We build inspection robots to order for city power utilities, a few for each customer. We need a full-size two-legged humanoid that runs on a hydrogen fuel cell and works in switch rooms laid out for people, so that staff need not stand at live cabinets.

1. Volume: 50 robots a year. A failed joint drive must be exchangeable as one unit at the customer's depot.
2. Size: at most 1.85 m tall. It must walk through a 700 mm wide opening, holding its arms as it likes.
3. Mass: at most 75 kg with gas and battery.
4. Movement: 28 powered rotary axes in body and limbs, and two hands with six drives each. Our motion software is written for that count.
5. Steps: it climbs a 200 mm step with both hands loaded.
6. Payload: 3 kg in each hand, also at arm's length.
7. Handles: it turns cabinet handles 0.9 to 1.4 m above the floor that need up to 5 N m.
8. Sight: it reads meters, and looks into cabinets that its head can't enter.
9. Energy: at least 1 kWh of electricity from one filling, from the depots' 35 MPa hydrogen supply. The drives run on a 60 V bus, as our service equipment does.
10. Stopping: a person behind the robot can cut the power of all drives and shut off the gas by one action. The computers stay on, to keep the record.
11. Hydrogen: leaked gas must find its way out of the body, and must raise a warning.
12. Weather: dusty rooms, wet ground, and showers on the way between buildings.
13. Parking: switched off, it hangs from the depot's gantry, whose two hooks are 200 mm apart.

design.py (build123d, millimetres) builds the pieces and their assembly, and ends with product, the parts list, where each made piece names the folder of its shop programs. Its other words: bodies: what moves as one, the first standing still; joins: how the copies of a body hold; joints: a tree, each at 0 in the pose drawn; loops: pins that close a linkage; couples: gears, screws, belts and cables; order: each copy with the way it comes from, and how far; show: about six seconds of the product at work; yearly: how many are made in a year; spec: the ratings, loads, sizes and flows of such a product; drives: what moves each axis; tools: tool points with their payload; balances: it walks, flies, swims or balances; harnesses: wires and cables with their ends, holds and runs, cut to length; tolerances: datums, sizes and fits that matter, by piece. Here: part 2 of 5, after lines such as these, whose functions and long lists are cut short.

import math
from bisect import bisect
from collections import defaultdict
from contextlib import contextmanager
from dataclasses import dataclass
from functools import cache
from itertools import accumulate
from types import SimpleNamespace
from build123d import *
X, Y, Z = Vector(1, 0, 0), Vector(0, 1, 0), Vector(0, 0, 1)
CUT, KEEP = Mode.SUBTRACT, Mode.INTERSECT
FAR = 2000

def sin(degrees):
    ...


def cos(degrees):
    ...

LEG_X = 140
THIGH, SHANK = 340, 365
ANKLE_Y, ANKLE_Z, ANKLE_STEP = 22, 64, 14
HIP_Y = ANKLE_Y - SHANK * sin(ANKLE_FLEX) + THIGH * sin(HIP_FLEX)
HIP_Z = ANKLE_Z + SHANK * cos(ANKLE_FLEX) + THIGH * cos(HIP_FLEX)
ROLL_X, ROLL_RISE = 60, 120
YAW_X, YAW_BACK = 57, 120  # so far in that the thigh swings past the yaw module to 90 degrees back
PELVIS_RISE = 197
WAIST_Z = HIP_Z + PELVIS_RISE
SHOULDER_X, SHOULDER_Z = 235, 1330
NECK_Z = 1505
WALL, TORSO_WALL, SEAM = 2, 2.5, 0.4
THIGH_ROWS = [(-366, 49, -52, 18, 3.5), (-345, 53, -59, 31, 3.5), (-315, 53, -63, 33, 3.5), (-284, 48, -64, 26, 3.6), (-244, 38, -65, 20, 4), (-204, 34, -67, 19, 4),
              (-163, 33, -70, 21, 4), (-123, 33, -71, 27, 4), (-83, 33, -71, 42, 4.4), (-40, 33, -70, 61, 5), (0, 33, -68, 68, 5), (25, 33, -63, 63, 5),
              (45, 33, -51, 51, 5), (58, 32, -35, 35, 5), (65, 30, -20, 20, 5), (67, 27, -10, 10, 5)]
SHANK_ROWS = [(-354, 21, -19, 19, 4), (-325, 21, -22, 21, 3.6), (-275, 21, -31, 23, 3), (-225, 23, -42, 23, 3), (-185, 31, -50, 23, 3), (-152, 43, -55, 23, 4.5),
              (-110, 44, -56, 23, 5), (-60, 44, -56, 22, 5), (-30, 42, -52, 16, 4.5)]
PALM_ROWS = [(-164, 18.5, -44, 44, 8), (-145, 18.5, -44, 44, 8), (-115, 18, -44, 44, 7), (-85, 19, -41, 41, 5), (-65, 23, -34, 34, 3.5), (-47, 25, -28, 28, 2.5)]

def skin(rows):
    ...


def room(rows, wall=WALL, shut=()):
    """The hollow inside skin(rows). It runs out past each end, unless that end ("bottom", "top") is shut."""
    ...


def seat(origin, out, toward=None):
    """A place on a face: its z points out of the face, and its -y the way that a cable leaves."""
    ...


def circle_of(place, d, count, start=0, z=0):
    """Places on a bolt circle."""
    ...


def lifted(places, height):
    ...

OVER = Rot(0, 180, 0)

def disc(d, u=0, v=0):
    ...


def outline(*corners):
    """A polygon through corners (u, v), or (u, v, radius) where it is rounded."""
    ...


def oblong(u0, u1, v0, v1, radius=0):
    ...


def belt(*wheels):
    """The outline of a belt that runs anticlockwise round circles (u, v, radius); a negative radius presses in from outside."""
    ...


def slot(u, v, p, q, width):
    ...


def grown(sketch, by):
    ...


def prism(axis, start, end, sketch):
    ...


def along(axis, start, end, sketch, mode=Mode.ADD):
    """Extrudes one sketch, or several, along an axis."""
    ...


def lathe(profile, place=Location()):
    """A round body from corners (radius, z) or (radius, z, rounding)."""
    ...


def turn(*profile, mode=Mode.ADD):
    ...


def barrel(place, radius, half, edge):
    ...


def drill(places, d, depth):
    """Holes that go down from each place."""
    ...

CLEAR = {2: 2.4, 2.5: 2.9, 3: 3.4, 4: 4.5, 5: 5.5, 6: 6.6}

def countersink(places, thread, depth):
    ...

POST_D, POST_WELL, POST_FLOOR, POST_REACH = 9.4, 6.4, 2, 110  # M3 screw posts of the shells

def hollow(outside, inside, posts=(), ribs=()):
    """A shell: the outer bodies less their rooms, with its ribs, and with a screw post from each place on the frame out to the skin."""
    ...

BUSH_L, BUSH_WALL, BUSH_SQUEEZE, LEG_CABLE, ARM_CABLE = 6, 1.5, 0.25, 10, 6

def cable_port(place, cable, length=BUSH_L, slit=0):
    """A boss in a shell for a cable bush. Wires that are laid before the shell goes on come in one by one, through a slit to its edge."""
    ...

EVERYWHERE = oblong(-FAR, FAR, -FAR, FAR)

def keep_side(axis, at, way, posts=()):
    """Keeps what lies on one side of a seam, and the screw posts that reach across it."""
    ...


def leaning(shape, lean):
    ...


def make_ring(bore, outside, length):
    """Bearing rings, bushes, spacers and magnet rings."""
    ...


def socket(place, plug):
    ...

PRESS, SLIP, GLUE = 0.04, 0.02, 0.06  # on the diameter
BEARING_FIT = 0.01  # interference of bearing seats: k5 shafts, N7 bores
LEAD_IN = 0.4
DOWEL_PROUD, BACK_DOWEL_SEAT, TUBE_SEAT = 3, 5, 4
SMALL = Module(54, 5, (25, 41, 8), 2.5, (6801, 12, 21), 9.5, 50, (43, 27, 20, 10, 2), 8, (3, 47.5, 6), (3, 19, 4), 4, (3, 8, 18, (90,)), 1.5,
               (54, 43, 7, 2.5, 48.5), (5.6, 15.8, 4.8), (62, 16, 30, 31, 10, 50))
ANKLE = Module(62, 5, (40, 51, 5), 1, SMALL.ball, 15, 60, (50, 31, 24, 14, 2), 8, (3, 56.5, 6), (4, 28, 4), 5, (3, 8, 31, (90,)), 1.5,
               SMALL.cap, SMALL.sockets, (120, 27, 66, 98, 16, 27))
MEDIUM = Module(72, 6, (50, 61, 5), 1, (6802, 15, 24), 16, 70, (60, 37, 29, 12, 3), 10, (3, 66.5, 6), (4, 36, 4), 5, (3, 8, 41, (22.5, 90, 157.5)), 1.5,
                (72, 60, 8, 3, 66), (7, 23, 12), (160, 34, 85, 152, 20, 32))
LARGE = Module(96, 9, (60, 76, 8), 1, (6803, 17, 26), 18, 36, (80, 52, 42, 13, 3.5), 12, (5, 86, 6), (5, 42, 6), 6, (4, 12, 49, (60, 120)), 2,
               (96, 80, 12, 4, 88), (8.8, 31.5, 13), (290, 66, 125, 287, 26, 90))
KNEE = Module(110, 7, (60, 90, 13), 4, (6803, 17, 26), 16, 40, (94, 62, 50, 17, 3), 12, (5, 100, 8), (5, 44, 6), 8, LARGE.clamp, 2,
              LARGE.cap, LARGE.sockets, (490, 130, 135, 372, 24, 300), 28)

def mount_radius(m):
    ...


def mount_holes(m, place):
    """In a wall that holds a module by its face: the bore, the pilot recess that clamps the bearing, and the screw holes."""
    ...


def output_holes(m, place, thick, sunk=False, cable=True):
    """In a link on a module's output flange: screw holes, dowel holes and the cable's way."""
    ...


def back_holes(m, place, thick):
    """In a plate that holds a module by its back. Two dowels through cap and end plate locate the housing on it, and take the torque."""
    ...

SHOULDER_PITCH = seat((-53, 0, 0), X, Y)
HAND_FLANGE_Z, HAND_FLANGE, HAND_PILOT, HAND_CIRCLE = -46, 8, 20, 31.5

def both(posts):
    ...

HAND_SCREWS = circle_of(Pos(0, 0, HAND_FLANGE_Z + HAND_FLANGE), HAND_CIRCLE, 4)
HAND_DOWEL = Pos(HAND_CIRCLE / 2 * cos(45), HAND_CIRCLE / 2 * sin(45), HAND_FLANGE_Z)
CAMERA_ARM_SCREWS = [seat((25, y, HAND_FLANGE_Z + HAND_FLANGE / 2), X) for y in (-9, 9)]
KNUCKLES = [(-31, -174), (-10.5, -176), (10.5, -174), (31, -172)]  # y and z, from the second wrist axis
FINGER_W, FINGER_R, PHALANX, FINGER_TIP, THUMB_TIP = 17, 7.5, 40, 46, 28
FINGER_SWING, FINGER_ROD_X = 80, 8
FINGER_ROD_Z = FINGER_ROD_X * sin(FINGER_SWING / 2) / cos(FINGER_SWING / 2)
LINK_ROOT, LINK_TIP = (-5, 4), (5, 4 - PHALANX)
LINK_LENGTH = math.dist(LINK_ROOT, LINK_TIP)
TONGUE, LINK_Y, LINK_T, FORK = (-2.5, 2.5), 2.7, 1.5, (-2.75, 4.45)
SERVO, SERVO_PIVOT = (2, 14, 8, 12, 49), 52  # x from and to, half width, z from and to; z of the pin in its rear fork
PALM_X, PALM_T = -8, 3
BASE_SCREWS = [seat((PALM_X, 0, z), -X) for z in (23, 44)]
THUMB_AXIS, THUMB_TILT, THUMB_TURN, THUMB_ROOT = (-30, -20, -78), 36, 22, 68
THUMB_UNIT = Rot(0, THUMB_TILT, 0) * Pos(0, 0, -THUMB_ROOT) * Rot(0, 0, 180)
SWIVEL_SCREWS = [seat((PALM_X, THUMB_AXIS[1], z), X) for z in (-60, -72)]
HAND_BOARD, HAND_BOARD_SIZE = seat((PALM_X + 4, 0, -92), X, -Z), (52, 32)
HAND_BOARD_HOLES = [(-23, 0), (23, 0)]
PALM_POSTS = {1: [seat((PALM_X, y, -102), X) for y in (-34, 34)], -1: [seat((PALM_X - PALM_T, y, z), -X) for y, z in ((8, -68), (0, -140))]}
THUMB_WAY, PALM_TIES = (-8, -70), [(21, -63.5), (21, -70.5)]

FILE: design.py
def make_finger_base():
    """The servo hangs on its horn and swings 3 degrees with the lever, so that the rod takes no side load."""
    edge, top = SERVO[0] - 0.5, SERVO_PIVOT + 5
    with BuildPart() as base:
        along(Y, *TONGUE, belt((0, 0, 3.5), (edge, SERVO[3] - 1, 0), (edge, top, 0), (PALM_X, top, 0), (*LINK_ROOT, 3)))
        along(Y, *TONGUE, belt((FINGER_ROD_X, SERVO_PIVOT, 2.4), (edge, top, 0), (edge, SERVO[4] - 5, 0), (edge + 1.6, SERVO[4] - 1, -1.6)))
        along(Y, *TONGUE, [disc(2.6), disc(2, *LINK_ROOT), disc(2, FINGER_ROD_X, SERVO_PIVOT)], CUT)
        drill(BASE_SCREWS, 2, 7)
    return base.part


def make_first_phalanx():
    """A fork at both ends; the servo's pin turns in its lever."""
    lever = (FINGER_ROD_X, FINGER_ROD_Z)
    with BuildPart() as phalanx:
        along(Y, -FINGER_W / 2, FINGER_W / 2, slot(0, 0, 0, -PHALANX, 2 * FINGER_R))
        fillet(phalanx.faces().filter_by(Axis.Y).edges(), 3)
        along(Y, -6, 7, belt((0, 0, 4), (*lever, 3.4)))
        along(Y, *FORK, [oblong(-20, 20, -11, 20), oblong(-20, 20, -PHALANX - 20, 11 - PHALANX)], CUT)
        along(Y, LINK_Y - 0.7, FORK[1], oblong(-6, 6, 10 - PHALANX, -10), CUT)
        along(Y, -FAR, FAR, [disc(2.5), disc(2.5, 0, -PHALANX), disc(2.2, *lever)], CUT)
        along(Y, 0, FAR, slot(*LINK_TIP, 12, LINK_TIP[1], 2.4), CUT)
    return phalanx.part


def make_finger_tip(length):
    """The second phalanx, from its own joint. On the fingers a groove marks the fixed third joint."""
    with BuildPart() as tip:
        along(Z, -length, -FINGER_R - 1, oblong(-7, 7, -8, 8, 5))
        fillet(tip.faces().sort_by(Axis.Z)[0].edges(), 4.5)
        if length == FINGER_TIP:
            along(Z, -24, -21, EVERYWHERE, CUT)
            along(Z, -24, -21, oblong(-5, 5, -6, 6, 3))
        along(Y, *TONGUE, belt((0, 0, 4.5), (-4, -10, 0), (5, -10, 0), (LINK_TIP[0], LINK_TIP[1] + PHALANX, 2.8)))
        along(Y, *TONGUE, [disc(2.7), disc(2, LINK_TIP[0], LINK_TIP[1] + PHALANX)], CUT)
    return tip.part


def make_finger_link():
    with BuildPart() as link:
        along(Z, 0, LINK_T, [disc(5.4), disc(5.4, LINK_LENGTH), oblong(0, LINK_LENGTH, -1.5, 1.5)])
        along(Z, 0, LINK_T, [disc(2.2), disc(2.2, LINK_LENGTH)], CUT)
    return link.part


def make_finger_servo():
    with BuildPart() as servo:
        along(Z, SERVO[3], SERVO[4], oblong(SERVO[0], SERVO[1], -SERVO[2], SERVO[2], 3))
        along(Z, SERVO[3], SERVO[4] - 12, disc(4.06, FINGER_ROD_X), CUT)
        for way in (1, -1):
            along(Y, way * (TONGUE[1] + 0.1), way * 6, belt((FINGER_ROD_X, SERVO_PIVOT, 2.4), (FINGER_ROD_X - 2.4, SERVO[4], 0), (FINGER_ROD_X + 2.4, SERVO[4], 0)))
        along(Y, -FAR, FAR, disc(2.05, FINGER_ROD_X, SERVO_PIVOT), CUT)
    return servo.part


def make_finger_servo_rod():
    with BuildPart() as rod:
        along(Z, FINGER_ROD_Z - 2.4, SERVO[4] - 12, disc(4, FINGER_ROD_X))
        along(Y, -3, 3, disc(2, FINGER_ROD_X, FINGER_ROD_Z), CUT)
    return rod.part


def finger_screws(place=Location()):
    return lifted([place * screw for screw in BASE_SCREWS], PALM_T)


def make_palm_frame():
    under = HAND_FLANGE_Z - HAND_FLANGE
    with BuildPart() as palm:
        along(Z, under, HAND_FLANGE_Z, disc(43))
        along(Z, HAND_FLANGE_Z, HAND_FLANGE_Z + 3, disc(HAND_PILOT - 2 * SLIP))
        side = [(24, under), (38, -96), (38, -158)]
        along(X, PALM_X - PALM_T, PALM_X, outline(*((-y, z) for y, z in side), *side[::-1]))
        drill([*lifted(HAND_SCREWS, -HAND_FLANGE), HAND_DOWEL], 5, HAND_FLANGE)
        drill([screw for y, z in KNUCKLES for screw in finger_screws(Pos(0, y, z))], CLEAR[2], PALM_T)
        drill(SWIVEL_SCREWS, CLEAR[2], PALM_T)
        drill([HAND_BOARD * Pos(*at, -4) for at in HAND_BOARD_HOLES], 2, PALM_T)
        drill(both(PALM_POSTS), 3, PALM_T)
        along(X, -FAR, FAR, [disc(8, *THUMB_WAY), *(disc(3.4, PALM_TIES[0][0], PALM_TIES[0][1] + 3.5 - 7 * k) for k in range(3))], CUT)
    return palm.part


def make_palm_shell(way):
    """The back of the hand (1) or its palm (-1)."""
    with BuildPart() as shell:
        hollow([skin(PALM_ROWS)], [room(PALM_ROWS, 1.6)], PALM_POSTS[way])
        along(X, -FAR, -4, [oblong(THUMB_AXIS[1] - 7, THUMB_AXIS[1] + 7, THUMB_AXIS[2] - 10, -55), oblong(THUMB_AXIS[1], -5, -77, -62, 3),
                             oblong(-FAR, FAR, -FAR, -160)], CUT)
        along(Y, 20, FAR, oblong(-10, 5, -77, -57, 4), CUT)
        keep_side(X, 0, way, PALM_POSTS[way])
    return shell.part


def make_swivel_servo():
    """Counts from the foot of its output shaft."""
    depth = PALM_X - PALM_T - THUMB_AXIS[0]
    with BuildPart() as servo:
        along(Z, 0, 22, outline((-7, -6, 4), (depth, -6), (depth, 6), (-7, 6, 4)))
        along(Z, 0, 10, disc(6.06), CUT)
        drill([seat((depth, 0, screw.position.Z - THUMB_AXIS[2]), X) for screw in SWIVEL_SCREWS], 2, 5)
    return servo.part


def swivel_key():
    """The thumb's drive shaft, with its flat."""
    return prism(Z, -9, -0.5, disc(6)).cut(prism(Z, -9, 0, oblong(2, 4, -4, 4)))


def make_swivel_shaft():
    with BuildPart() as shaft:
        along(Z, -0.5, 10, disc(6))
        add(swivel_key())
    return shaft.part


def make_thumb_root():
    """A sleeve round the thumb's servo, hung on the swivel."""
    with BuildPart() as root:
        add(THUMB_UNIT * prism(Z, 14, THUMB_ROOT - 6, oblong(PALM_X - PALM_T, SERVO[1] + 3.8, -10, 10, 5)))
        along(Z, -14, 0, disc(14))
        along(Z, -0.5, 20, EVERYWHERE, CUT)
        add(THUMB_UNIT * prism(Z, 0, SERVO_PIVOT + 5.5, oblong(PALM_X, SERVO[1] + 2.2, -8.4, 8.4, 3)), mode=CUT)
        add(THUMB_UNIT * prism(Z, SERVO[4], THUMB_ROOT, oblong(FINGER_ROD_X - 2.5, 20, -5, 5, 2)), mode=CUT)
        drill(finger_screws(THUMB_UNIT), CLEAR[2], PALM_T)
        add(swivel_key(), mode=CUT)
    return root.part


CAMERA, CAMERA_HOLES = (90, 25, 25), 45  # bar camera: width, height, depth, and the pitch of the M3 holes in its back
CAMERA_SOCKET = (seat((CAMERA[0] / 2, 0, 8), X, Y), "JST GH 4")
WRIST_CAMERA = seat((56, 0, -44), Vector(-sin(25), 0, -cos(25)), Vector(cos(25), 0, -sin(25)))


def camera_screws(place, thick=0):
    return [place * Pos(x, 0, -thick) * OVER for x in (-CAMERA_HOLES / 2, CAMERA_HOLES / 2)]


def make_bar_camera():
    """Looks along z, from its back at 0."""
    width, height, depth = CAMERA
    with BuildPart() as camera:
        along(Z, 0, depth, oblong(-width / 2, width / 2, -height / 2, height / 2, 10))
        along(Z, depth - 1, depth, [disc(9, x) for x in (-30, -14, 8, 30)], CUT)
        drill(camera_screws(Location()), 3, 6)
        socket(*CAMERA_SOCKET)
    return camera.part


def make_camera_arm():
    with BuildPart() as arm:
        along(Y, -14, 14, outline((25, -46), (28, -46), (28, -36), (48, -37), (52, -39), (48, -32), (25, -31)))
        add(WRIST_CAMERA * prism(Z, -4, 0, oblong(-29, 29, -10, 11, 4)))
        drill(lifted(CAMERA_ARM_SCREWS, 3), CLEAR[3], 3)
        drill(lifted(CAMERA_ARM_SCREWS, 60), 6.4, 57)
        drill(camera_screws(WRIST_CAMERA, 4), CLEAR[3], 4)
    return arm.part


# ================================================================ pelvis and hips
# Sizes count from the middle of the hip pitch axis.
HIP_ROLL = seat((ROLL_X, 17, ROLL_RISE), Y, Z)
HIP_ROLL_OUT = seat((ROLL_X, 17, ROLL_RISE), Y, X)
HIP_YAW = seat((YAW_X, YAW_BACK, 8), -Z, -Y)
FRAME_HALF, PLATE = 27, 6
HIP_PITCH = seat((LEG_X - FRAME_HALF - LARGE.nose, 0, 0), X, Y)
HIP_CHEEK, HIP_DECK, HIP_FOOT = 14, 10, 12
HIP_ARM = 20  # thickness of the yaw bracket between its foot and its ring
PELVIS_FRONT = -33
PELVIS_SCREWS = [seat((x, y, PELVIS_RISE), Z) for x in (-70, -32, 32, 70) for y in (-22, 14)]
PELVIS_DOWELS = [seat((x, -4, PELVIS_RISE), Z) for x in (-16, 16)]


def make_pelvis_frame():
    wall, r = HIP_ROLL.position.Y, LARGE.d / 2 + 4
    with BuildPart() as pelvis:
        along(Y, PELVIS_FRONT, wall + LARGE.nose - 1, belt((ROLL_X, ROLL_RISE, r), (84, PELVIS_RISE, 0), (-84, PELVIS_RISE, 0), (-ROLL_X, ROLL_RISE, r), (0, 76, -20)))
        for way in (1, -1):
            along(Y, PELVIS_FRONT, wall, disc(LARGE.d + 1, way * ROLL_X, ROLL_RISE), CUT)
            mount_holes(LARGE, Pos((way - 1) * ROLL_X, 0, 0) * HIP_ROLL)
        along(Y, -FAR, FAR, disc(28, 0, 157), CUT)
        drill(PELVIS_SCREWS, 6, 15.5)
        drill(PELVIS_DOWELS, 8, 10)
    return pelvis.part


def make_hip_roll_bracket():
    """From the roll output to the back of the yaw module. The cable goes down through its deck, and into the module under that roof."""
    face, deck, half = HIP_ROLL.position.Y + LARGE.nose, HIP_YAW.position.Z - LARGE.back, 33
    with BuildPart() as bracket:
        along(Y, face, face + HIP_CHEEK, belt((ROLL_X, ROLL_RISE, 30), (ROLL_X - half, deck + HIP_DECK, 0), (ROLL_X + half, deck + HIP_DECK, 0)))
        along(Z, deck, deck + HIP_DECK, belt((YAW_X, YAW_BACK, LARGE.d / 2 + 1), (ROLL_X - half, face, 0), (ROLL_X + half, face, 0)))
        output_holes(LARGE, HIP_ROLL_OUT, HIP_CHEEK)
        back_holes(LARGE, HIP_YAW, HIP_DECK)
        along(Z, deck, deck + HIP_DECK, slot(YAW_X, 50, YAW_X, 58, 8), CUT)
    return bracket.part


def make_hip_yaw_bracket():
    """From the yaw output, under its module, forward to a ring round the pitch module."""
    wall, foot, r = HIP_PITCH.position.X, HIP_YAW.position.Z - LARGE.nose, LARGE.d / 2 + 5
    outer = wall - 1
    inner = outer - HIP_ARM
    with BuildPart() as bracket:
        along(X, inner, wall + LARGE.nose - 1, disc(2 * r))
        along(X, inner, outer, belt((0, 0, r), (43, -46.5, -10), (YAW_BACK - 22, foot - HIP_FOOT, 0), (YAW_BACK - 22, foot, 0), (r + 10, foot + 10, -10)))
        along(Z, foot - HIP_FOOT, foot, belt((YAW_X, YAW_BACK, 28), (inner - 10, r + 10, -10), (inner, r, 0), (outer, r, 0), (outer - 12, YAW_BACK - 20, 12)))
        along(X, inner, wall, disc(LARGE.d + 1), CUT)
        mount_holes(LARGE, HIP_PITCH)
        drill(sight := [seat((wall - 7, -r, 0), -Y)], 9, 2)
        drill(sight, 4, 6)
        output_holes(LARGE, HIP_YAW, HIP_FOOT)
    return bracket.part


# ================================================================ thighs and knees
# Sizes count from the hip pitch axis
THIGH_OUT = Pos(-LEG_X, 0, 0) * HIP_PITCH
HIP_PORT_WAY = Vector(0, sin(30), cos(30))
KNEE_DRIVE = seat((5, 0, 0), -X, HIP_PORT_WAY)
# The link's lever is CRANK_R x sin(CRANK_START + knee angle). The knee's 280 N m pull it with 13.2 kN in the stance and 7 kN at 75 degrees.
# The linkage is sized for 16 kN, which the peak torque reaches at 11 and 139 degrees; beyond these the driver limits the torque to that force.
CRANK_R, CRANK_START = 40, 15
CRANK_PIN = (-CRANK_R * sin(CRANK_START), CRANK_R * cos(CRANK_START))
CRANK_OUT = seat(KNEE_DRIVE.position, -X, (0, -sin(CRANK_START), cos(CRANK_START)))
KNEE_LINK_T, KNEE_LINK_BOW, KNEE_EYE_R, KNEE_PIN, KNEE_BUSH = 10, 10, 12, 14, 16
CRANK_T, CRANK_GAP, CRANK_CHEEK = 4.5, KNEE_LINK_T + 0.4, 3.5
CRANK_X = KNEE_DRIVE.position.X - KNEE.nose - CRANK_T
CRANK_DOWEL, CRANK_DOWELS = (8, 14), [(20, -31), (KNEE.output[1] / 2, 0)]
CRANK_PIN_END, SHANK_PIN_SEAT = 12, 16
RUNNING = 0.03  # f7 journals in wrapped bushes, which close to their nominal bore in an H7 seat
PIN_HEAD, PIN_TIP = 2, 3
CLIP_T, CLIP_GROOVES = 1, {10: 9.6, 14: 13.4}  # DIN 471
KNEE_BEARING, KNEE_BALL, KNEE_BALL_WIDTH = (17, 30, 10), 25, 14  # ISO 12240-1, GE 17
KNEE_BORE, KNEE_BOSS_R = 11, 24
KNEE_SEAT = round(KNEE_BEARING[1] - BEARING_FIT, 3)  # the shaft's nut holds each bearing against its shoulder
KNEE_THREAD, KNEE_NUT = (16, 1, 10), (24, 8)  # diameter, pitch, length; across flats, height
KNEE_HEAD = (24, 21, 4)  # diameter, across its two flats, height
KNEE_NUT_LOCK = seat((0, 0, KNEE_NUT[1] / 2), X) * Pos(0, 0, KNEE_NUT[0] / 2)
GAP_HALF = FRAME_HALF - PLATE
KNEE_BOSS_X = GAP_HALF + 1 + KNEE_BEARING[2]
KNEE_NUT_X = KNEE_BOSS_X + (KNEE_BALL_WIDTH - KNEE_BEARING[2]) / 2
RIM_X, RIM_BORE, RIM_D, RIM_CIRCLE = KNEE_DRIVE.position.X - KNEE.nose + 1, 106, 127, 118
RIM_DOWEL, *RIM_SCREWS = (seat((RIM_X, RIM_CIRCLE / 2 * sin(turned), RIM_CIRCLE / 2 * cos(turned)), X) for turned in (85, *range(-55, 146, 40)))
THIGH_SCREWS = [seat((-FRAME_HALF, y, z), -X) for y, z in ((-1, -125), (-1, -160), (-1, -192), (-1, -240))]
THIGH_POCKET_X = 4
THIGH_DOWELS = [seat((-FRAME_HALF, -1, z), -X) for z in (-76, -216)]
THIGH_POSTS = {-1: [seat((-FRAME_HALF, -28, z), -X) for z in (-135, -262)], 1: [seat((THIGH_POCKET_X, -14, z), X) for z in (-120, -200)]}
HIP_PANEL_POSTS = [seat((-FRAME_HALF, y, -92), -X) for y in (-40, -18)]
THIGH_PORT = seat((40, -32, -236), X)  # where the shank's cable leaves the thigh
KNEE_V = outline((-26, -380), (26, -380), (24, -322, 60), (0, -240, 2), (-24, -322, 60))
HIP_PANEL = outline((-56, -112, 22), (80, -112), (80, 90), (-90, 90), (-90, -84))
HIP_PANEL_X = -17
THIGH_LEAN = Rot(45, 0, 0)  # the thigh's shells lie aslant in the printer's chamber


def thigh_outline(*top):
    return belt(*top, (-22, -270, 30), (0, -THIGH, KNEE_BOSS_R), (26, -296, -20), (66, -135, -60))


def knee_seat(way):
    along(X, way * GAP_HALF, way * FAR, disc(KNEE_BALL + 1, 0, -THIGH), CUT)
    along(X, way * (GAP_HALF + 1), way * FAR, disc(KNEE_SEAT, 0, -THIGH), CUT)


def make_thigh_plate():
    """The thigh's inner side, on the hip pitch output. Its rim goes round the crank and carries the frame, so that the two are one box from the hip on."""
    r = mount_radius(KNEE)
    with BuildPart() as plate:
        along(X, -GAP_HALF, HIP_PANEL_X, thigh_outline((0, 0, r)))
        along(X, -GAP_HALF, HIP_PANEL_X, disc(RIM_D), KEEP)
        along(X, HIP_PANEL_X, RIM_X, disc(RIM_D))
        along(X, -GAP_HALF, RIM_X, [disc(RIM_BORE), outline((0, 0), (-100, 40), (-100, -100), (18, -100))], CUT)
        along(X, -FRAME_HALF, -GAP_HALF, thigh_outline((0, 0, r)))
        along(X, -KNEE_BOSS_X, -GAP_HALF, disc(2 * KNEE_BOSS_R, 0, -THIGH))
        knee_seat(-1)
        output_holes(LARGE, THIGH_OUT, PLATE, sunk=True, cable=False)
        countersink(THIGH_SCREWS, 5, PLATE)
        drill(THIGH_DOWELS, 6, PLATE)
        drill(RIM_SCREWS, 4, 13)
        drill([RIM_DOWEL], 6, 11.5)
        drill(THIGH_POSTS[-1] + HIP_PANEL_POSTS, 3, PLATE)
        along(X, -FAR, 0, slot(-29, -165, -29, -232, 24), CUT)
    return plate.part


def make_thigh_frame():
    """The thigh's outer side: it holds the knee module, and its outer pocket is the cable's way."""
    wall, r = KNEE_DRIVE.position.X, mount_radius(KNEE)
    with BuildPart() as frame:
        along(X, -GAP_HALF, FRAME_HALF, thigh_outline((0, 0, RIM_D / 2), (-95, -75, -40)))
        along(X, GAP_HALF, KNEE_BOSS_X, disc(2 * KNEE_BOSS_R, 0, -THIGH))
        along(X, wall, FAR, oblong(-FAR, FAR, -r, FAR), CUT)
        along(X, -FAR, RIM_X, oblong(-FAR, FAR, -RIM_D / 2 - 0.5, FAR), CUT)
        along(X, -FAR, CRANK_X + 1, oblong(-FAR, -7.5, -FAR, FAR), CUT)
        along(X, -FAR, GAP_HALF, oblong(-FAR, FAR, -FAR, 88 - THIGH), CUT)
        along(X, THIGH_POCKET_X, FAR, oblong(-46, -6, -246, -66, 10), CUT)
        along(X, wall + 6, FAR, oblong(-24, 0, -90, 0, 9), CUT)
        knee_seat(1)
        mount_holes(KNEE, KNEE_DRIVE)
        drill(lifted(RIM_SCREWS, wall - RIM_X), CLEAR[4], wall - RIM_X)
        drill(lifted([RIM_DOWEL], wall - RIM_X), 6, wall - RIM_X)
        drill(lifted(THIGH_SCREWS, -PLATE), 5, 11.5)
        drill(lifted(THIGH_DOWELS, -PLATE), 6, 10)
        drill(THIGH_POSTS[1], 3, 5.5)
    return frame.part


def crank_screws(long):
    """Four hold the crank alone; two long ones pass through its cheek and rib."""
    places = KNEE.output_screws(over=CRANK_T + long * (CRANK_GAP + CRANK_CHEEK))
    return [place for place in places if (place.position.X > KNEE_EYE_R) == long]


def make_knee_crank():
    """Drawn on its module; the pin lies toward -y. The spigot takes the link's pull, the drive pins take the torque, and the rib carries the cheek."""
    face, top = KNEE.nose + CRANK_T, KNEE.nose + CRANK_T + CRANK_GAP
    with BuildPart() as crank:
        along(Z, KNEE.nose, top, belt((0, 0, 30), (0, -CRANK_R, KNEE_EYE_R), (*CRANK_DOWELS[0], 8)))
        along(Z, face, top, oblong(-FAR, KNEE_EYE_R + 0.6, -FAR, FAR), CUT)
        along(Z, KNEE.nose - DOWEL_PROUD, KNEE.nose, disc(KNEE.pilot - SLIP))
        along(Z, 0, top, [disc(16), disc(CRANK_PIN_END, 0, -CRANK_R), disc(KNEE.dowel, -KNEE.output[1] / 2), *(disc(CRANK_DOWEL[0], *at) for at in CRANK_DOWELS)], CUT)
        countersink(crank_screws(long=False), 5, CRANK_T)
        drill(crank_screws(long=True), CLEAR[5], top)
    return crank.part


def make_crank_cheek():
    """Holds the crank pin's second end, and shuts the pin in."""
    under = KNEE.nose + CRANK_T + CRANK_GAP
    with BuildPart() as cheek:
        along(Z, under, under + CRANK_CHEEK, belt((0, -CRANK_R, KNEE_EYE_R), *((*at, 8) for at in CRANK_DOWELS), (19, 11, 8)))
        along(Z, 0, FAR, [disc(CRANK_PIN_END, 0, -CRANK_R), *(disc(CRANK_DOWEL[0], *at) for at in CRANK_DOWELS)], CUT)
        countersink(crank_screws(long=True), 5, CRANK_CHEEK)
    return cheek.part


def make_knee_link():
    """Bowed forward, so that it passes the knee's hub when the leg is folded. 16 kN give 385 MPa in it and 115 in its bushes; it buckles at 27 kN."""
    eye, half, bow = KNEE_EYE_R, 9, KNEE_LINK_BOW
    with BuildPart() as link:
        along(X, -KNEE_LINK_T / 2, KNEE_LINK_T / 2, belt((0, 0, eye), (20 - bow - half, -26, 20), (20 - bow - half, 26 - THIGH, 20), (0, -THIGH, eye),
                                                       (12 - bow + half, 24 - THIGH, -12), (12 - bow + half, -24, -12)))
        along(X, -FAR, FAR, [disc(KNEE_BUSH), disc(KNEE_BUSH, 0, -THIGH)], CUT)
    return link.part


def make_wrapped_bush(bore, outside, length):
    return make_ring(bore + PRESS, outside + PRESS, length)


def make_crank_pin():
    """From the shoulder that it is pressed down to. The other shoulder lies under the cheek."""
    r, seated, free, c = (KNEE_PIN - RUNNING) / 2, (CRANK_PIN_END + PRESS) / 2, (CRANK_PIN_END - SLIP) / 2, 0.3
    low, shoulder, high = 0.2 - CRANK_T, CRANK_GAP - 0.1, CRANK_GAP + CRANK_CHEEK - 0.1
    with BuildPart() as pin:
        turn((0, low), (seated - c, low), (seated, low + c), (seated, 0), (r, 0), (r, shoulder - c), (r - c, shoulder), (free, shoulder), (free, high - c), (free - c, high), (0, high))
    return pin.part

def make_headed_pin(seat_d, seat_l, d, length):
    """From under its head, which is its stop."""
    tight, r, groove, end = (seat_d + PRESS) / 2, (d - RUNNING) / 2, CLIP_GROOVES[d] / 2, length + PIN_TIP
    with BuildPart() as pin:
        turn((0, PIN_HEAD), (0, -end), (r - 0.5, -end), (r, 0.5 - end), (r, -length - CLIP_T - 0.1), (groove, -length - CLIP_T - 0.1), (groove, -length), (r, -length),
             (r, -seat_l), *([(tight - LEAD_IN, -seat_l)] if seat_d > d else []), (tight, LEAD_IN - seat_l), (tight, 0), (seat_d / 2 + 1, 0), (seat_d / 2 + 1, PIN_HEAD))
    return pin.part


def make_circlip(d):
    with BuildPart() as clip:
        along(Z, -CLIP_T, 0, disc(d + 4))
        along(Z, -CLIP_T, 0, [disc(CLIP_GROOVES[d]), oblong(-1, 1, 0, d)], CUT)
    return clip.part


def make_knee_shaft():
    """A hollow bolt: it slides through both bearings and the shank, and its nut clamps the three together. A spanner holds it by the flats of its head."""
    r, bore, thread, head, end = (KNEE_BEARING[0] - SLIP) / 2, KNEE_BORE / 2, KNEE_THREAD[0] / 2, -KNEE_NUT_X - KNEE_HEAD[2], KNEE_NUT_X + KNEE_NUT[1] + 0.5
    step_at, rim, flat = end - KNEE_THREAD[2] - 1.5 * KNEE_THREAD[1], KNEE_HEAD[0] / 2, KNEE_HEAD[1] / 2
    with BuildPart() as shaft:
        turn((bore, head + 1), (bore + 1, head), (rim, head), (rim, -KNEE_NUT_X), (r, -KNEE_NUT_X), (r, step_at - 0.5), (thread, step_at), (thread, end - 0.5), (thread - 0.5, end),
             (bore + 1, end), (bore, end - 1))
        along(Y, -flat, flat, EVERYWHERE, KEEP)
    return shaft.part


def make_knee_nut():
    """A set screw in one of its flats locks it on the thread."""
    with BuildPart() as nut:
        add(make_nut(KNEE_THREAD[0], *KNEE_NUT))
        drill([KNEE_NUT_LOCK], 4, 6)
    return nut.part


def make_knee_bearing_outer_ring():
    _, outside, width = KNEE_BEARING
    with BuildPart() as ring:
        along(Z, 0, width, disc(outside))
        with Locations((0, 0, width / 2)):
            Sphere(KNEE_BALL / 2 + 0.03, mode=CUT)
    return ring.part


def make_knee_bearing_inner_ring():
    bore, _, width = KNEE_BEARING
    with BuildPart() as ring:
        with Locations((0, 0, width / 2)):
            Sphere(KNEE_BALL / 2)
        along(Z, (width - KNEE_BALL_WIDTH) / 2, (width + KNEE_BALL_WIDTH) / 2, EVERYWHERE, KEEP)
        along(Z, -FAR, FAR, disc(bore), CUT)
    return ring.part


KNEE_CAP_R, KNEE_CAP_X = 31, 66
KNEE_LID, KNEE_LID_D = seat((KNEE_CAP_X - WALL, 0, 5 - THIGH), X, -Z), 41
KNEE_LID_SCREWS = circle_of(Location(), KNEE_LID_D - 7, 2)
KNEE_PORT = seat((57, 33 * sin(30), 33 * cos(30) + 5 - THIGH), (0, sin(30), cos(30)))


@cache
def thigh_skin():
    """The whole skin of the thigh, from which its shells are cut."""
    axis = seat((46, 0, -THIGH + 5), X, Y)
    with BuildPart() as shell:
        hollow([skin(THIGH_ROWS), barrel(axis, KNEE_CAP_R - 1, KNEE_CAP_X - 46, 9)], [room(THIGH_ROWS, shut=["top"]), barrel(axis, KNEE_CAP_R - 1 - WALL, KNEE_CAP_X - 46 - WALL, 9 - WALL)],
               both(THIGH_POSTS) + HIP_PANEL_POSTS)
        along(X, -FAR, HIP_PANEL_X, disc(LARGE.d + 14), CUT)
        along(X, 0, FAR, hip_cap_outline(-WALL), CUT)
        along(X, -49, 49, outline((60, -150), (17, -222), (2, -262, 30), (2, -310), (-4, -352), (-36, -372), (60, -372)), CUT)
        add([lathe([(0, 0.5), (0, -1.5), (KNEE_LID_D / 2 + 1.5, -1.5), (KNEE_LID_D / 2 + 1.5, 0.5)], KNEE_LID),
             *(KNEE_LID * screw * prism(Z, -6, 0, disc(6)) for screw in KNEE_LID_SCREWS)])
        drill(lifted([KNEE_LID], WALL + 1), KNEE_LID_D + 2 * SEAM, WALL + 1)
        drill([KNEE_LID], KNEE_LID_D - 14, WALL)
        drill([KNEE_LID * screw for screw in KNEE_LID_SCREWS], 1.7, 6)
        cable_port(THIGH_PORT, LEG_CABLE)
        cable_port(KNEE_PORT, LEG_CABLE, 12)
    return shell.part


def make_thigh_shell(way):
    """Over the hip, the outer half reaches across to the black panel."""
    outer_side = prism(X, SEAM / 2 * way, FAR, EVERYWHERE).fuse(prism(X, HIP_PANEL_X + SEAM if way > 0 else -FAR, 1, grown(HIP_PANEL, -SEAM / 2 * way)))
    with BuildPart() as shell:
        add(thigh_skin())
        add(outer_side, mode=KEEP if way > 0 else CUT)
        along(Y, -FAR, -30, KNEE_V, CUT)
    return leaning(shell.part, THIGH_LEAN)


def make_knee_lid():
    """Under it the shank's cable is fed into the knee shaft."""
    with BuildPart() as lid:
        along(Z, 0, WALL, disc(KNEE_LID_D))
        drill(lifted(KNEE_LID_SCREWS, WALL), CLEAR[2], WALL)
    return lid.part


def make_hip_panel():
    """The black inner face of the thigh's top."""
    with BuildPart() as panel:
        add(thigh_skin())
        along(X, -FAR, HIP_PANEL_X, HIP_PANEL, KEEP)
    return panel.part


def make_knee_insert():
    """The black point over the knee."""
    with BuildPart() as insert:
        hollow([skin(THIGH_ROWS)], [room(THIGH_ROWS, shut=["top"])])
        along(Y, -FAR, -30, KNEE_V, KEEP)
    return insert.part


HIP_CAP_R, HIP_CAP_STEP, HIP_CAP_TOP_R, HIP_CAP_X = 58, 74, 51, 92
HIP_CAP_SEAM = 76
HIP_PORT = seat(X * 79 + HIP_PORT_WAY * 58, HIP_PORT_WAY)


def hip_cap_outline(grow=0):
    return belt((0, 0, HIP_CAP_R + grow), (-6, -52, 22 + grow))


def make_hip_cap():
    """The drop-shaped cover of the knee module; its tail leads the cable into the thigh."""
    back = KNEE_DRIVE.position.X - KNEE.back
    with BuildPart() as cap:
        along(X, THIGH_ROWS[10][1] + SEAM, HIP_CAP_STEP, hip_cap_outline())
        fillet(cap.faces().sort_by(Axis.X)[-1].edges(), 5)
        along(X, HIP_CAP_STEP - 1, HIP_CAP_X, belt((0, 0, HIP_CAP_TOP_R), (-5, -47, 19)))
        fillet(cap.faces().sort_by(Axis.X)[-1].edges(), 7)
        along(X, 0, HIP_CAP_STEP - 3, hip_cap_outline(-WALL), CUT)
        along(X, 0, back, belt((0, 0, HIP_CAP_TOP_R - WALL), (-5, -47, 19 - WALL)), CUT)
        along(X, 0, HIP_CAP_X - WALL, [disc(72), slot(0, 0, -5, -52, 16)], CUT)
        add(prism(X, HIP_CAP_X - 0.7, FAR, disc(HIP_CAP_SEAM + 1.2)) - prism(X, 0, FAR, disc(HIP_CAP_SEAM - 1.2)), mode=CUT)
        cable_port(HIP_PORT, LEG_CABLE, 9)
        drill(KNEE.cap_screws(KNEE_DRIVE, 10), 7.6, 8)
        drill(KNEE.cap_screws(KNEE_DRIVE, 2), CLEAR[4], 2)
    return cap.part


# ================================================================ shanks, ankles and feet
# The shank counts from the knee; the foot from the ankle's pitch axis.
ANKLE_DRIVES = {"outer": seat((26.5, -15, -62), X, -Y), "inner": seat((-30.5, -15, -129), -X, -Y)}
# With the knee folded past 125 degrees the foot points down by 10 at most, or the outer rod's head meets the knee's cap.
ANKLE_CRANK_R, ANKLE_CRANK_T, ANKLE_CRANK_UP, ANKLE_CRANK_BOSS = 32, 5, 4, 4
# DIN ISO 12240-4 series K: bore, ball width, ball, head, head width, length, shank, thread depth
ROD_END, FOOT_ROD_END = (6, 9, 12.7, 20, 6.8, 30, 10, 15), (8, 12, 15.88, 24, 9, 36, 12.5, 16)
LOCK_NUT, FOOT_LOCK_NUT = (10, 3), (13, 4)  # ISO 4035 M6 and M8: across flats, height
ROD_LENGTHS, ROD_D, ROD_THREAD, FOOT_ROD_THREAD, ROD_TOP = {"outer": 258, "inner": 191}, 8, 15, 19, 21
# Stepped spacers carry the lower ball's surface on to a neck: it tilts 25 degrees, where roll and the rod's lean ask 21.
FOOT_LEVER, FOOT_BALL_X, BALL_SPACER, BALL_NECK = (40, 9), 30, 2.5, 8
BEAM_HALF, FORK_HALF, CROSS_HALF, CROSS_LONG, ANKLE_PIN, ANKLE_BUSH = 13, 16, 9, 16, 10, 12
CLEVIS_HALF, CLEVIS_LONG = 15, 26
# Headed pins: diameter and length of the press seat under the head, diameter of the journal, length from the head to the circlip
SHANK_PIN = (SHANK_PIN_SEAT, BEAM_HALF - CRANK_X, KNEE_PIN, BEAM_HALF - CRANK_X + CRANK_GAP)  # at 16 kN: 310 MPa of bending, 290 MPa on the seat's edge
PITCH_PIN = (ANKLE_PIN, 6.5, ANKLE_PIN, 2 * FORK_HALF + 0.2)
ROLL_PIN = (ANKLE_PIN, 9, ANKLE_PIN, 2 * CLEVIS_LONG + 0.2)
FOOT_TOE, FOOT_HEEL, TOE_R, HEEL_R, SOLE_T, FOOT_T = -160, 94, 43, 35, 16, 10
FOOT_TOP = SOLE_T + FOOT_T - ANKLE_Z
FOOT_SCREWS = [seat((x, y, FOOT_TOP - FOOT_T), -Z) for x in (-8, 8) for y in (-21, 21)]
SHANK_POSTS = {way: [seat((way * BEAM_HALF, y, z + 5 * way), X * way) for y, z in ((-14, -188), (-1, -305))] for way in (1, -1)}
PAD_POSTS = [seat((0, -50, z), -Y) for z in (-85, -106)]
SHANK_WAY = (-42, -95.5)  # the wires cross here from one ankle module to the other
KNEE_COVER = outline((-70, 0), (-56, -40), (-26, -112, 22), (40, -84), (40, 0))


def make_shank_frame():
    (_, y, upper), (_, _, lower) = (tuple(drive.position) for drive in ANKLE_DRIVES.values())
    r = ANKLE.d / 2 + 4
    with BuildPart() as frame:
        along(X, CRANK_X, BEAM_HALF, belt((*CRANK_PIN, KNEE_EYE_R + 1), (y, upper, r), (0, 0, 17)))
        along(X, KNEE_BALL_WIDTH - KNEE_NUT_X, KNEE_NUT_X - KNEE_BALL_WIDTH, disc(21))
        along(X, -BEAM_HALF, BEAM_HALF, belt((y, upper, r), (y, lower, r), (-52, 40 - SHANK, -40), (0, -SHANK, 12), (52, 40 - SHANK, -40), (y, lower, r)))
        along(X, -FORK_HALF, FORK_HALF, slot(0, -SHANK, 0, 22 - SHANK, 24))
        for drive in ANKLE_DRIVES.values():
            x, way = drive.position.X, math.copysign(1, drive.position.X)
            along(X, way * BEAM_HALF, x + way * (ANKLE.nose - 1), disc(2 * r - 1, y, drive.position.Z))
        for drive in ANKLE_DRIVES.values():
            drill([drive], ANKLE.d + 1, 80)
            mount_holes(ANKLE, drive)
        along(X, -FAR, FAR, [disc(KNEE_BEARING[0]), disc(SHANK_PIN_SEAT, *CRANK_PIN), disc(ANKLE_PIN, 0, -SHANK), disc(9, *SHANK_WAY), belt((-9, -218, 13), (-4, -280, 7))], CUT)
        along(Y, -FAR, FAR, oblong(-CROSS_HALF - 0.1, CROSS_HALF + 0.1, -SHANK - 30, 16 - SHANK, 6), CUT)
        drill(both(SHANK_POSTS), 3, 7)
        drill(PAD_POSTS, 3, 6)
    return frame.part


def make_ankle_crank():
    """Drawn on its module; the pin lies toward -y."""
    top = ANKLE.nose + ANKLE_CRANK_T
    with BuildPart() as crank:
        along(Z, ANKLE.nose, top, belt((0, 0, 20), (0, -ANKLE_CRANK_R, 7.5)))
        along(Z, top, top + ANKLE_CRANK_BOSS, disc(10, 0, -ANKLE_CRANK_R))
        output_holes(ANKLE, Location(), ANKLE_CRANK_T, sunk=True, cable=False)
        along(Z, 0, FAR, disc(ROD_END[0], 0, -ANKLE_CRANK_R), CUT)
    return crank.part


def make_ankle_rod(which):
    """From its lower end. The drive's peak pushes it with 1.1 to 1.6 kN; the longer one buckles at 4 kN."""
    r, thread, length = ROD_D / 2, ROD_END[0] / 2, ROD_LENGTHS[which]
    with BuildPart() as rod:
        turn((0, 0), (r - 0.8, 0), (r, 0.8), (r, length - ROD_THREAD - 4), (thread, length - ROD_THREAD - 2), (thread, length - 0.5), (thread - 0.5, length), (0, length))
    return rod.part


def make_nut(thread, flats, height):
    with BuildPart() as nut:
        with BuildSketch():
            RegularPolygon(flats / 2, 6, major_radius=False, rotation=30)
            Circle(thread / 2, mode=CUT)
        extrude(amount=height)
    return nut.part


def make_rod_end(sizes):
    """The eye's axis is x; the shank points down."""
    bore, _, ball, head, width, length, shank, depth = sizes
    with BuildPart() as end:
        along(X, -width / 2, width / 2, disc(head))
        turn((0, 2 - head / 2), (0, depth - length), (bore / 2, depth - length), (bore / 2, -length), (shank / 2, -length), (shank / 2, -3 - head / 2), (bore / 2, 2 - head / 2))
        Sphere(ball / 2 + 0.03, rotation=(0, 90, 0), mode=CUT)
    return end.part


def make_rod_end_ball(sizes):
    bore, width, ball = sizes[:3]
    with BuildPart() as inner:
        Sphere(ball / 2)
        along(Z, -width / 2, width / 2, EVERYWHERE, KEEP)
        along(Z, -width, width, disc(bore), CUT)
    return inner.part


def make_ball_spacer():
    """From the ball's centre. Its sleeve brings the ball's bore down to the M6 screw."""
    bore, width, ball = FOOT_ROD_END[:3]
    end, neck = width / 2 + BALL_SPACER, BALL_NECK / 2
    with BuildPart() as spacer:
        Sphere(ball / 2)
        along(Z, width / 2, end, EVERYWHERE, KEEP)
        turn((0, 0.5), (bore / 2 - SLIP, 0.5), (bore / 2 - SLIP, width / 2), (neck, width / 2), (neck, end - 1.3), (ANKLE_PIN / 2, end - 0.3), (ANKLE_PIN / 2, end), (0, end))
        along(Z, 0, end, disc(ROD_END[0] + 0.1), CUT)
    return spacer.part


def make_ankle_cross():
    with BuildPart() as cross:
        along(X, -CROSS_HALF, CROSS_HALF, belt((0, 0, 9), (-CROSS_LONG, -6, 0), (-CROSS_LONG, -ANKLE_STEP - 9, 0), (CROSS_LONG, -ANKLE_STEP - 9, 0), (CROSS_LONG, -6, 0)))
        along(X, -FAR, FAR, disc(ANKLE_BUSH), CUT)
        along(Y, -FAR, FAR, disc(ANKLE_BUSH, 0, -ANKLE_STEP), CUT)
    return cross.part


def make_ankle_clevis():
    """Two uprights for the roll pin, and a horn behind them for the rods' shaft."""
    inside, top = CROSS_LONG + 0.1, 9 - ANKLE_STEP
    with BuildPart() as clevis:
        along(X, -CLEVIS_HALF, CLEVIS_HALF, belt((-CLEVIS_LONG, FOOT_TOP, 0), (CLEVIS_LONG, FOOT_TOP, 0), (CLEVIS_LONG + 7, -8, -7), (*FOOT_LEVER, 9), (inside, top, 0),
                                                 (inside - 6, FOOT_TOP + 11, -6), (6 - inside, FOOT_TOP + 11, -6), (-inside, top, 0), (3 - CLEVIS_LONG, top - 3, 3)))
        along(Y, -CLEVIS_LONG, CLEVIS_LONG + 1, disc(ANKLE_PIN, 0, -ANKLE_STEP), CUT)
        along(X, -FAR, FAR, disc(ANKLE_PIN, *FOOT_LEVER), CUT)
        drill(lifted(FOOT_SCREWS, -FOOT_T), 5, 13)
    return clevis.part


def make_foot_shaft():
    half, r = FOOT_BALL_X - FOOT_ROD_END[1] / 2 - BALL_SPACER, (ANKLE_PIN + PRESS) / 2
    with BuildPart() as shaft:
        turn((0, -half), (r - 0.5, -half), (r, 1 - half), (r, half - 1), (r - 0.5, half), (0, half))
        drill([seat(Z * way * half, Z * way) for way in (1, -1)], ROD_END[0], 12)
    return shaft.part


def foot_outline(less=0):
    return belt((0, FOOT_TOE + TOE_R, TOE_R - less), (0, FOOT_HEEL - HEEL_R, HEEL_R - less))


def make_foot_plate():
    with BuildPart() as foot:
        along(Z, FOOT_TOP - FOOT_T, FOOT_TOP, foot_outline(7))
        grooves = [slot(x, start, x, end + abs(x) / 2 * (end < -100), 9) for x in (-17, 0, 17) for start, end in ((-40, -78), (-93, -140))]
        along(Z, FOOT_TOP - 6, FOOT_TOP, [*grooves, *(slot(x, 42, x, 72, 9) for x in (-9, 9))], CUT)
        countersink(FOOT_SCREWS, 5, FOOT_T)
    return foot.part


def make_sole():
    """Cored from above, so that its walls are even."""
    with BuildPart() as sole:
        along(Z, 0, SOLE_T, foot_outline())
        fillet(sole.faces().filter_by(Axis.Z).edges(), 7)
        along(Z, 6, SOLE_T, [oblong(x - 9, x + 9, y - 11, y + 11, 4) for x in (-12, 12) for y in range(-126, 60, 30)], CUT)
    return sole.part


@cache
def shank_skin():
    """Open behind on each side, where a crank and its rod swing."""
    with BuildPart() as shell:
        hollow([skin(SHANK_ROWS)], [room(SHANK_ROWS)], both(SHANK_POSTS))
        along(X, 24, FAR, outline((-11, 0), (-11, -124, 8), (-3, -136, 8), (2, -195), (40, -195), (40, 0)), CUT)
        along(X, -FAR, -23, outline((-13, -85, 8), (-18, -180, 8), (2, -210), (40, -210), (40, -85)), CUT)
        along(X, -FAR, FAR, outline((0, 8 - SHANK), (-40, 40 - SHANK), (-40, -SHANK), (40, -SHANK), (40, 18 - SHANK)), CUT)
        along(Y, 8, FAR, oblong(-FAR, FAR, -134, 0), CUT)
        drill(lifted(PAD_POSTS, 20), POST_D + 1, 22)
    return shell.part


def make_shank_shell(way):
    with BuildPart() as shell:
        add(shank_skin())
        keep_side(X, 0, way)
        along(X, -FAR, FAR, KNEE_COVER, CUT)
    return shell.part


def make_knee_cover(way):
    """The black top of the shank."""
    with BuildPart() as cover:
        add(shank_skin())
        keep_side(X, 0, way)
        along(X, -FAR, FAR, KNEE_COVER, KEEP)
        along(X, -FAR, FAR, outline((-4, 0), (10, -60), (14, -130), (60, -130), (60, 0)), CUT)
    return cover.part


def make_knee_pad():
    with BuildPart() as pad:
        along(Y, -71, -56.5, outline((-26, -134, 22), (26, -134, 22), (33, -18, 12), (-33, -18, 12)))
        fillet(pad.faces().sort_by(Axis.Y)[0].edges(), 9)
        along(Y, -66, -56.5, outline((-19, -127, 15), (19, -127, 15), (26, -25, 6), (-26, -25, 6)), CUT)
        add([post * Solid.make_cylinder(POST_D / 2, 17) for post in PAD_POSTS])
        drill(lifted(PAD_POSTS, 30), POST_WELL, 30 - POST_FLOOR)
        drill(lifted(PAD_POSTS, POST_FLOOR), CLEAR[3], POST_FLOOR)
    return pad.part


# ================================================================ torso frame and supply
# The torso counts from the floor under the shoulders.
SHOULDER = Pos(SHOULDER_X, 0, SHOULDER_Z)
SIDE_X = SHOULDER_X + SHOULDER_PITCH.position.X + MEDIUM.back
INSIDE_X = SIDE_X - PLATE
FRAME_FRONT, FRAME_BACK, FRAME_TOP, SHELF, SHEET = -58, 46, 1362, 8, 3
FRONT_FACE, BACK_FACE = FRAME_FRONT - SHEET, FRAME_BACK + SHEET
CYLINDER_D, CYLINDER_L, CYLINDER_X, CYLINDER_Y, CYLINDER_Z = 100, 290, 54, -6, 976
CRADLE_T, CRADLE_SINK = 10, 14
LINER_T, LINER_SQUEEZE = 2, 0.4
CRADLES = [seat((0, CYLINDER_Y, CYLINDER_Z + CRADLE_SINK), Z, -Y), seat((0, CYLINDER_Y, CYLINDER_Z + CYLINDER_L - CRADLE_SINK), -Z, -Y)]
GAS_Z, GAS_PORTS = 1300, {"inlet": 14, "relief": -14}  # one above the other, with room for a 17 mm spanner
NECK_VALVE_D, NECK_VALVE_HALF, NECK_VALVE_TURN = 38, 23, 40  # the valves look outward, so that each hose lies in a bow of 130 degrees
CYLINDER = Pos(CYLINDER_X, CYLINDER_Y, CYLINDER_Z) * Rot(0, 0, -NECK_VALVE_TURN)
CYLINDER_PORTS = {name: seat((0, NECK_VALVE_D / 2, GAS_Z - CYLINDER_Z + up), Y, Z) for name, up in GAS_PORTS.items()}
HOSE_BOW = 31
NIPPLE, HOSE_END, HOSE_NUT = (14, 12), 35, (17, 15)  # ISO 8434-1 size 6S, M14 x 1.5, and its length; reach of a hose end from the nipple's root; its nut across flats, and high
EYE_X, EYE_THREAD, EYE_BOSS = 100, (8, 13), 5
EYE_COLLAR, EYE_RING = (20, 6), (36, 20)  # DIN 580 M8
PILLAR_L, PILLARS = 60, [(x, z) for x in (-104, 104) for z in (1130, 1329)]
PILLAR_THREAD = (4, 10)
TRAY_Y = BACK_FACE + PILLAR_L
DECK_SCREW_Z = (1075, 1180, 1280)
TAB_Z = (1060, 1230)
POWER_BOARD, POWER_BOARD_SIZE, SPACER = seat((0, FRONT_FACE - 5, 1170), -Y, -Z), (170, 90), 5
POWER_BOARD_HOLES = [(x, y) for x in (-80, 0, 80) for y in (-40, 40)]
POWER_SOCKETS = {"J1": (-72, 8), "J2": (74, 8), "J3": (22, -34), "J4": (60, -34), "J5": (-22, -34), "J6": (-60, -34), "J7": (62, 37), "J8": (-62, 37),
                 "J9": (38, 37), "J10": (-38, 37), "J11": (-18, 37), "J12": (18, 37), "J13": (0, -22), "J14": (76, 23), "J15": (-77.5, 25), "J16": (-76, -12)}
NECK_YAW = seat((0, 0, FRAME_TOP - SMALL.back), Z, -Y)
NECK_PITCH = seat((25, 0, NECK_Z), X, -Z)
CHEST_CAMERA = seat((0, -79, 1350), -Y, -Z)
WAIST_PORT = seat((91, 37, WAIST_Z), -Z)
DECK_TIES = {"hip": (52, 1108), "waist": (78, 1002.5), "neck": (54, 1238), "arm": (96, 1210)}  # x and z of the bridges for cable ties, on each side
YOKE_POSTS = [seat((x, y, FRAME_TOP), Z) for x in (-98, 98) for y in (-36, 30)]
WAIST_POSTS = [seat((SIDE_X, y, 982), X) for y in (-44, 16)]
INSET_POSTS = [seat((SIDE_X, -6, z), X) for z in (1035, 1225)]


@dataclass(frozen=True)
class Unit:
    """A bought box that stands on a plate, with four tapped holes in its underside."""
    place: Location
    size: tuple
    holes: tuple
    thread: int = 4
    fins: int = 0
    ports: dict = None  # face, place along it, height, plug

    def port(self, name):
        face, u, height, plug = self.ports[name]
        middle = Vector(*(c * size / 2 for c, size in zip(face, self.size[:2]))) + Z * height
        return seat(middle + (Y if face.X else X) * u, face, Y if face.Z else Z), plug

    def screws(self, place=None, under=0):
        return [(self.place if place is None else place) * Pos(u * self.holes[0] / 2, v * self.holes[1] / 2, -under) * OVER for u in (-1, 1) for v in (-1, 1)]


GH4, PH2, PH4, GAS = "JST GH 4", "JST PH 2", "JST PH 4", "fitting"
# The heads of the units' screws lie between or beside the cylinders, 5 mm or more from their wrap.
MOTION_COMPUTER = Unit(seat((0, FRONT_FACE, 1045), -Y, -Z), (110, 90, 28), (50, 75), fins=9,
                       ports={"buses": (Y, 0, 17, "JST PH 12"), "network": (-X, 20, 14, "RJ45"), "inertial": (-Y, 0, 12, GH4)})
VISION_COMPUTER = Unit(seat((0, FRONT_FACE, 1285), -Y, -Z), (104, 70, 34), (86, 54), fins=9,
                       ports={"supply": (-Y, -32, 22, PH4), "network": (-X, -10, 20, "RJ45"), "dome": (-Y, 0, 22, GH4), "chest": (X, 15, 22, GH4), "head": (-X, 18, 14, GH4),
                              "wrist": (-X, 6, 10, GH4)})
BATTERY = Unit(seat((0, BACK_FACE, 1145), Y, -Z), (180, 110, 54), (166, 80), ports={"power": (X, 15, 20, "XT60"), "enable": (-X, -30, 40, PH2)})
CONVERTER = Unit(seat((0, BACK_FACE, 1245), Y, -Z), (110, 56, 40), (50, 40), fins=9,
                 ports={"charge": (-X, -16, 20, "XT30"), "control": (-X, 6, 14, "JST PH 6"), "stack": (X, 10, 14, "XT60"), "fan 1": (-X, -3, 28, PH2), "fan 2": (-X, 14, 28, PH2),
                        "valves": (Y, -20, 12, PH4), "purge": (Y, 28, 18, PH4), "detector": (Y, 0, 8, GH4)})
STACK = Unit(seat((-12, TRAY_Y + SHEET, 1235), Y, -Z), (150, 166, 82), (130, 80),
             ports={"power": (Y, 60, 12, "XT60"), "purge": (Y, 16, 12, PH4), "inlet": (Y, -52, 34, GAS), "outlet": (-Y, -52, 38, GAS)})
VALVE_BLOCK = Unit(seat((0, TRAY_Y, GAS_Z), -Y, -Z), (72, 46, 30), (28, 32), 3,
                   ports={"outlet": (Y, 26, 15, GAS), "left valve": (Z, 26, 30, PH2), "right valve": (Z, -26, 30, PH2), "control": (Z, 10, 30, PH4)})
BLOCK_PORTS = {name: seat((VALVE_BLOCK.size[0] / 2, TRAY_Y - VALVE_BLOCK.size[2] / 2, GAS_Z + up), X, Z) for name, up in GAS_PORTS.items()}
FILLER, VENT_PIPE = (seat((x, TRAY_Y - 10, GAS_Z + VALVE_BLOCK.size[1] / 2), Z) for x in (4, -24))
FILLER_HOLE, VENT_D, VENT_SEAT = 30, 10, 8
VENT_WASHER, WASHER_SQUEEZE = (12, 20, 2), 0.3
INERTIAL_UNIT = Unit(seat((0, 33, WAIST_Z + SHELF), Z, -Y), (36, 22, 14), (28, 14), 3, ports={"data": (-Y, 0, 7, GH4)})
GAS_DETECTOR = Unit(seat((44, 34, FRAME_TOP), Z, -Y), (36, 22, 16), (28, 14), 3, ports={"data": (Y, 0, 8, GH4)})
FAN, FAN_T, FAN_HOLES = 80, 25, 71.5
FANS = [STACK.place * seat((-STACK.size[0] / 2, v, STACK.size[2] / 2), -X, Z) for v in (-FAN / 2 - 0.1, FAN / 2 + 0.1)]
FAN_LEADS = [seat((fan * Pos(0, 0, FAN_T / 2)).position + Vector(0, -FAN / 2, 30 * toward_middle), -Y, X) for fan, toward_middle in zip(FANS, (1, -1))]
FOAM_WIDE, FOAM_T, FOAM_GAP = 6, 3, 2  # the strips that seal the exhaust hood, and what it squeezes them to
HOOD_X, HOOD_LIP_X = 54, 100  # where the hood closes on the stack, and on the tray
BRAKE_RESISTOR, BRAKE_SIZE, BRAKE_HOLES, BRAKE_FLANGE = seat((SIDE_X, -6, 1080), X, -Y), (47, 65, 26), (37, 35), 3.5  # on the right side plate, which takes its heat


def on_sides(ys, z, x=SIDE_X):
    return [seat((way * x, y, z), X * way) for way in (1, -1) for y in ys]


def shelf_screws(z, x=SIDE_X):
    return on_sides((-46, 36) if z > SHOULDER_Z else (-46, -10, 24), z, x)


def deck_screws(y, out):
    return [seat((way * (SIDE_X - PLATE / 2), y, z), out) for way in (1, -1) for z in DECK_SCREW_Z]


def cradle_screws(x=SIDE_X):
    return on_sides((-26, 26), CRADLE_T / 2, x)


def tab_screws(y, over=0):
    return [place for z in TAB_Z for place in on_sides((y,), z, SIDE_X + TAB_GAP + over)]


def fan_screws(place, height):
    return circle_of(place, FAN_HOLES * math.sqrt(2), 4, 45, height)


CHEST_TAB_Y, BACK_TAB_Y = FRAME_FRONT + 9, FRAME_BACK - 9


def brake_screws(height=0):
    return [Pos(u * BRAKE_HOLES[0] / 2, v * BRAKE_HOLES[1] / 2, height) for u in (-1, 1) for v in (-1, 1)]


def make_brake_resistor():
    width, length, height = BRAKE_SIZE
    with BuildPart() as resistor:
        along(Y, -length / 2, length / 2, [oblong(-width / 2, width / 2, 0, BRAKE_FLANGE), oblong(-height / 2, height / 2, 0, height, 3)])
        along(Y, -length, length, [oblong(x - 1, x + 1, height - 3, height) for x in range(-8, 9, 4)], CUT)
        drill(brake_screws(BRAKE_FLANGE), CLEAR[3], BRAKE_FLANGE)
    return resistor.part


def make_side_plate(with_resistor=False):
    with BuildPart() as plate:
        along(X, INSIDE_X, SIDE_X, oblong(FRAME_FRONT, FRAME_BACK, WAIST_Z, FRAME_TOP, 4))
        along(X, INSIDE_X, SIDE_X, [oblong(FRAME_FRONT + 20, FRAME_BACK - 20, *window) for window in ((1104, 1122, 8.5) if with_resistor else (1050, 1122, 12), (1138, 1210, 12))], CUT)
        if with_resistor:
            drill([BRAKE_RESISTOR * screw for screw in brake_screws()], 3, PLATE)
        back_holes(MEDIUM, SHOULDER * SHOULDER_PITCH, PLATE)
        drill(shelf_screws(WAIST_Z + SHELF / 2) + shelf_screws(FRAME_TOP - SHELF / 2), CLEAR[4], PLATE)
        drill([cradle * screw for cradle in CRADLES for screw in cradle_screws()], CLEAR[3], PLATE)
        along(X, SIDE_X, SIDE_X + TAB_GAP, [disc(9, y, z) for y in (CHEST_TAB_Y, BACK_TAB_Y) for z in TAB_Z])
        drill(tab_screws(CHEST_TAB_Y) + tab_screws(BACK_TAB_Y), 3, PLATE + TAB_GAP)
        drill(WAIST_POSTS + INSET_POSTS, 3, PLATE)
        drill(deck_screws(FRAME_FRONT, -Y) + deck_screws(FRAME_BACK, Y), 3, 8.5)
    return plate.part


def make_base_plate():
    with BuildPart() as plate:
        along(Z, WAIST_Z, WAIST_Z + SHELF, oblong(-INSIDE_X, INSIDE_X, FRAME_FRONT, FRAME_BACK))
        on_pelvis = Pos(0, HIP_Y, HIP_Z + SHELF)
        drill([on_pelvis * screw for screw in PELVIS_SCREWS], CLEAR[6], SHELF)
        drill([on_pelvis * dowel for dowel in PELVIS_DOWELS], 8, SHELF)
        drill(INERTIAL_UNIT.screws(under=SHELF), CLEAR[3], SHELF)
        drill(INERTIAL_UNIT.screws(under=SHELF), 6, SHELF - SHEET)
        along(Z, 0, FAR, [disc(LEG_CABLE + 2 * BUSH_WALL, way * WAIST_PORT.position.X, WAIST_PORT.position.Y) for way in (1, -1)], CUT)
        drill(shelf_screws(WAIST_Z + SHELF / 2, INSIDE_X), 4, 12.5)
    return plate.part


def make_top_plate():
    with BuildPart() as plate:
        along(Z, FRAME_TOP - SHELF, FRAME_TOP, oblong(-INSIDE_X, INSIDE_X, FRAME_FRONT, FRAME_BACK))
        along(Z, 0, FAR, [oblong(way * 58 - 18, way * 58 + 18, -40, 20, 12) for way in (1, -1)], CUT)
        along(Z, 0, FAR, [oblong(way * SIDE_X - 12, way * SIDE_X + 12, y - 6, y + 6, 5) for way in (1, -1) for y in (-23, 23)], CUT)
        along(Z, FRAME_TOP, FRAME_TOP + EYE_BOSS, [disc(EYE_COLLAR[0] - 1, way * EYE_X) for way in (1, -1)])
        along(Z, 0, FAR, [disc(EYE_THREAD[0], way * EYE_X) for way in (1, -1)], CUT)
        drill(GAS_DETECTOR.screws(under=SHELF), CLEAR[3], SHELF)
        drill(GAS_DETECTOR.screws(under=SHELF), 6, SHELF - SHEET)
        back_holes(SMALL, NECK_YAW, SHELF)
        drill(YOKE_POSTS, 3, SHELF)
        drill(shelf_screws(FRAME_TOP - SHELF / 2, INSIDE_X), 4, 12.5)
    return plate.part


def make_lifting_eye():
    """The robot hangs on the two when it is off; each is rated for 140 kg."""
    (d, length), (outside, inside) = EYE_THREAD, EYE_RING
    with BuildPart() as eye:
        turn((0, -length), (d / 2 - 1, -length), (d / 2, 1 - length), (d / 2, 0), (EYE_COLLAR[0] / 2, 0), (EYE_COLLAR[0] / 2, 3), (EYE_COLLAR[0] / 2 - 3, EYE_COLLAR[1]), (0, EYE_COLLAR[1]))
        with Locations((0, 0, outside / 2 + 0.2)):
            Torus((outside + inside) / 4, (outside - inside) / 4, rotation=(90, 0, 0))
    return eye.part
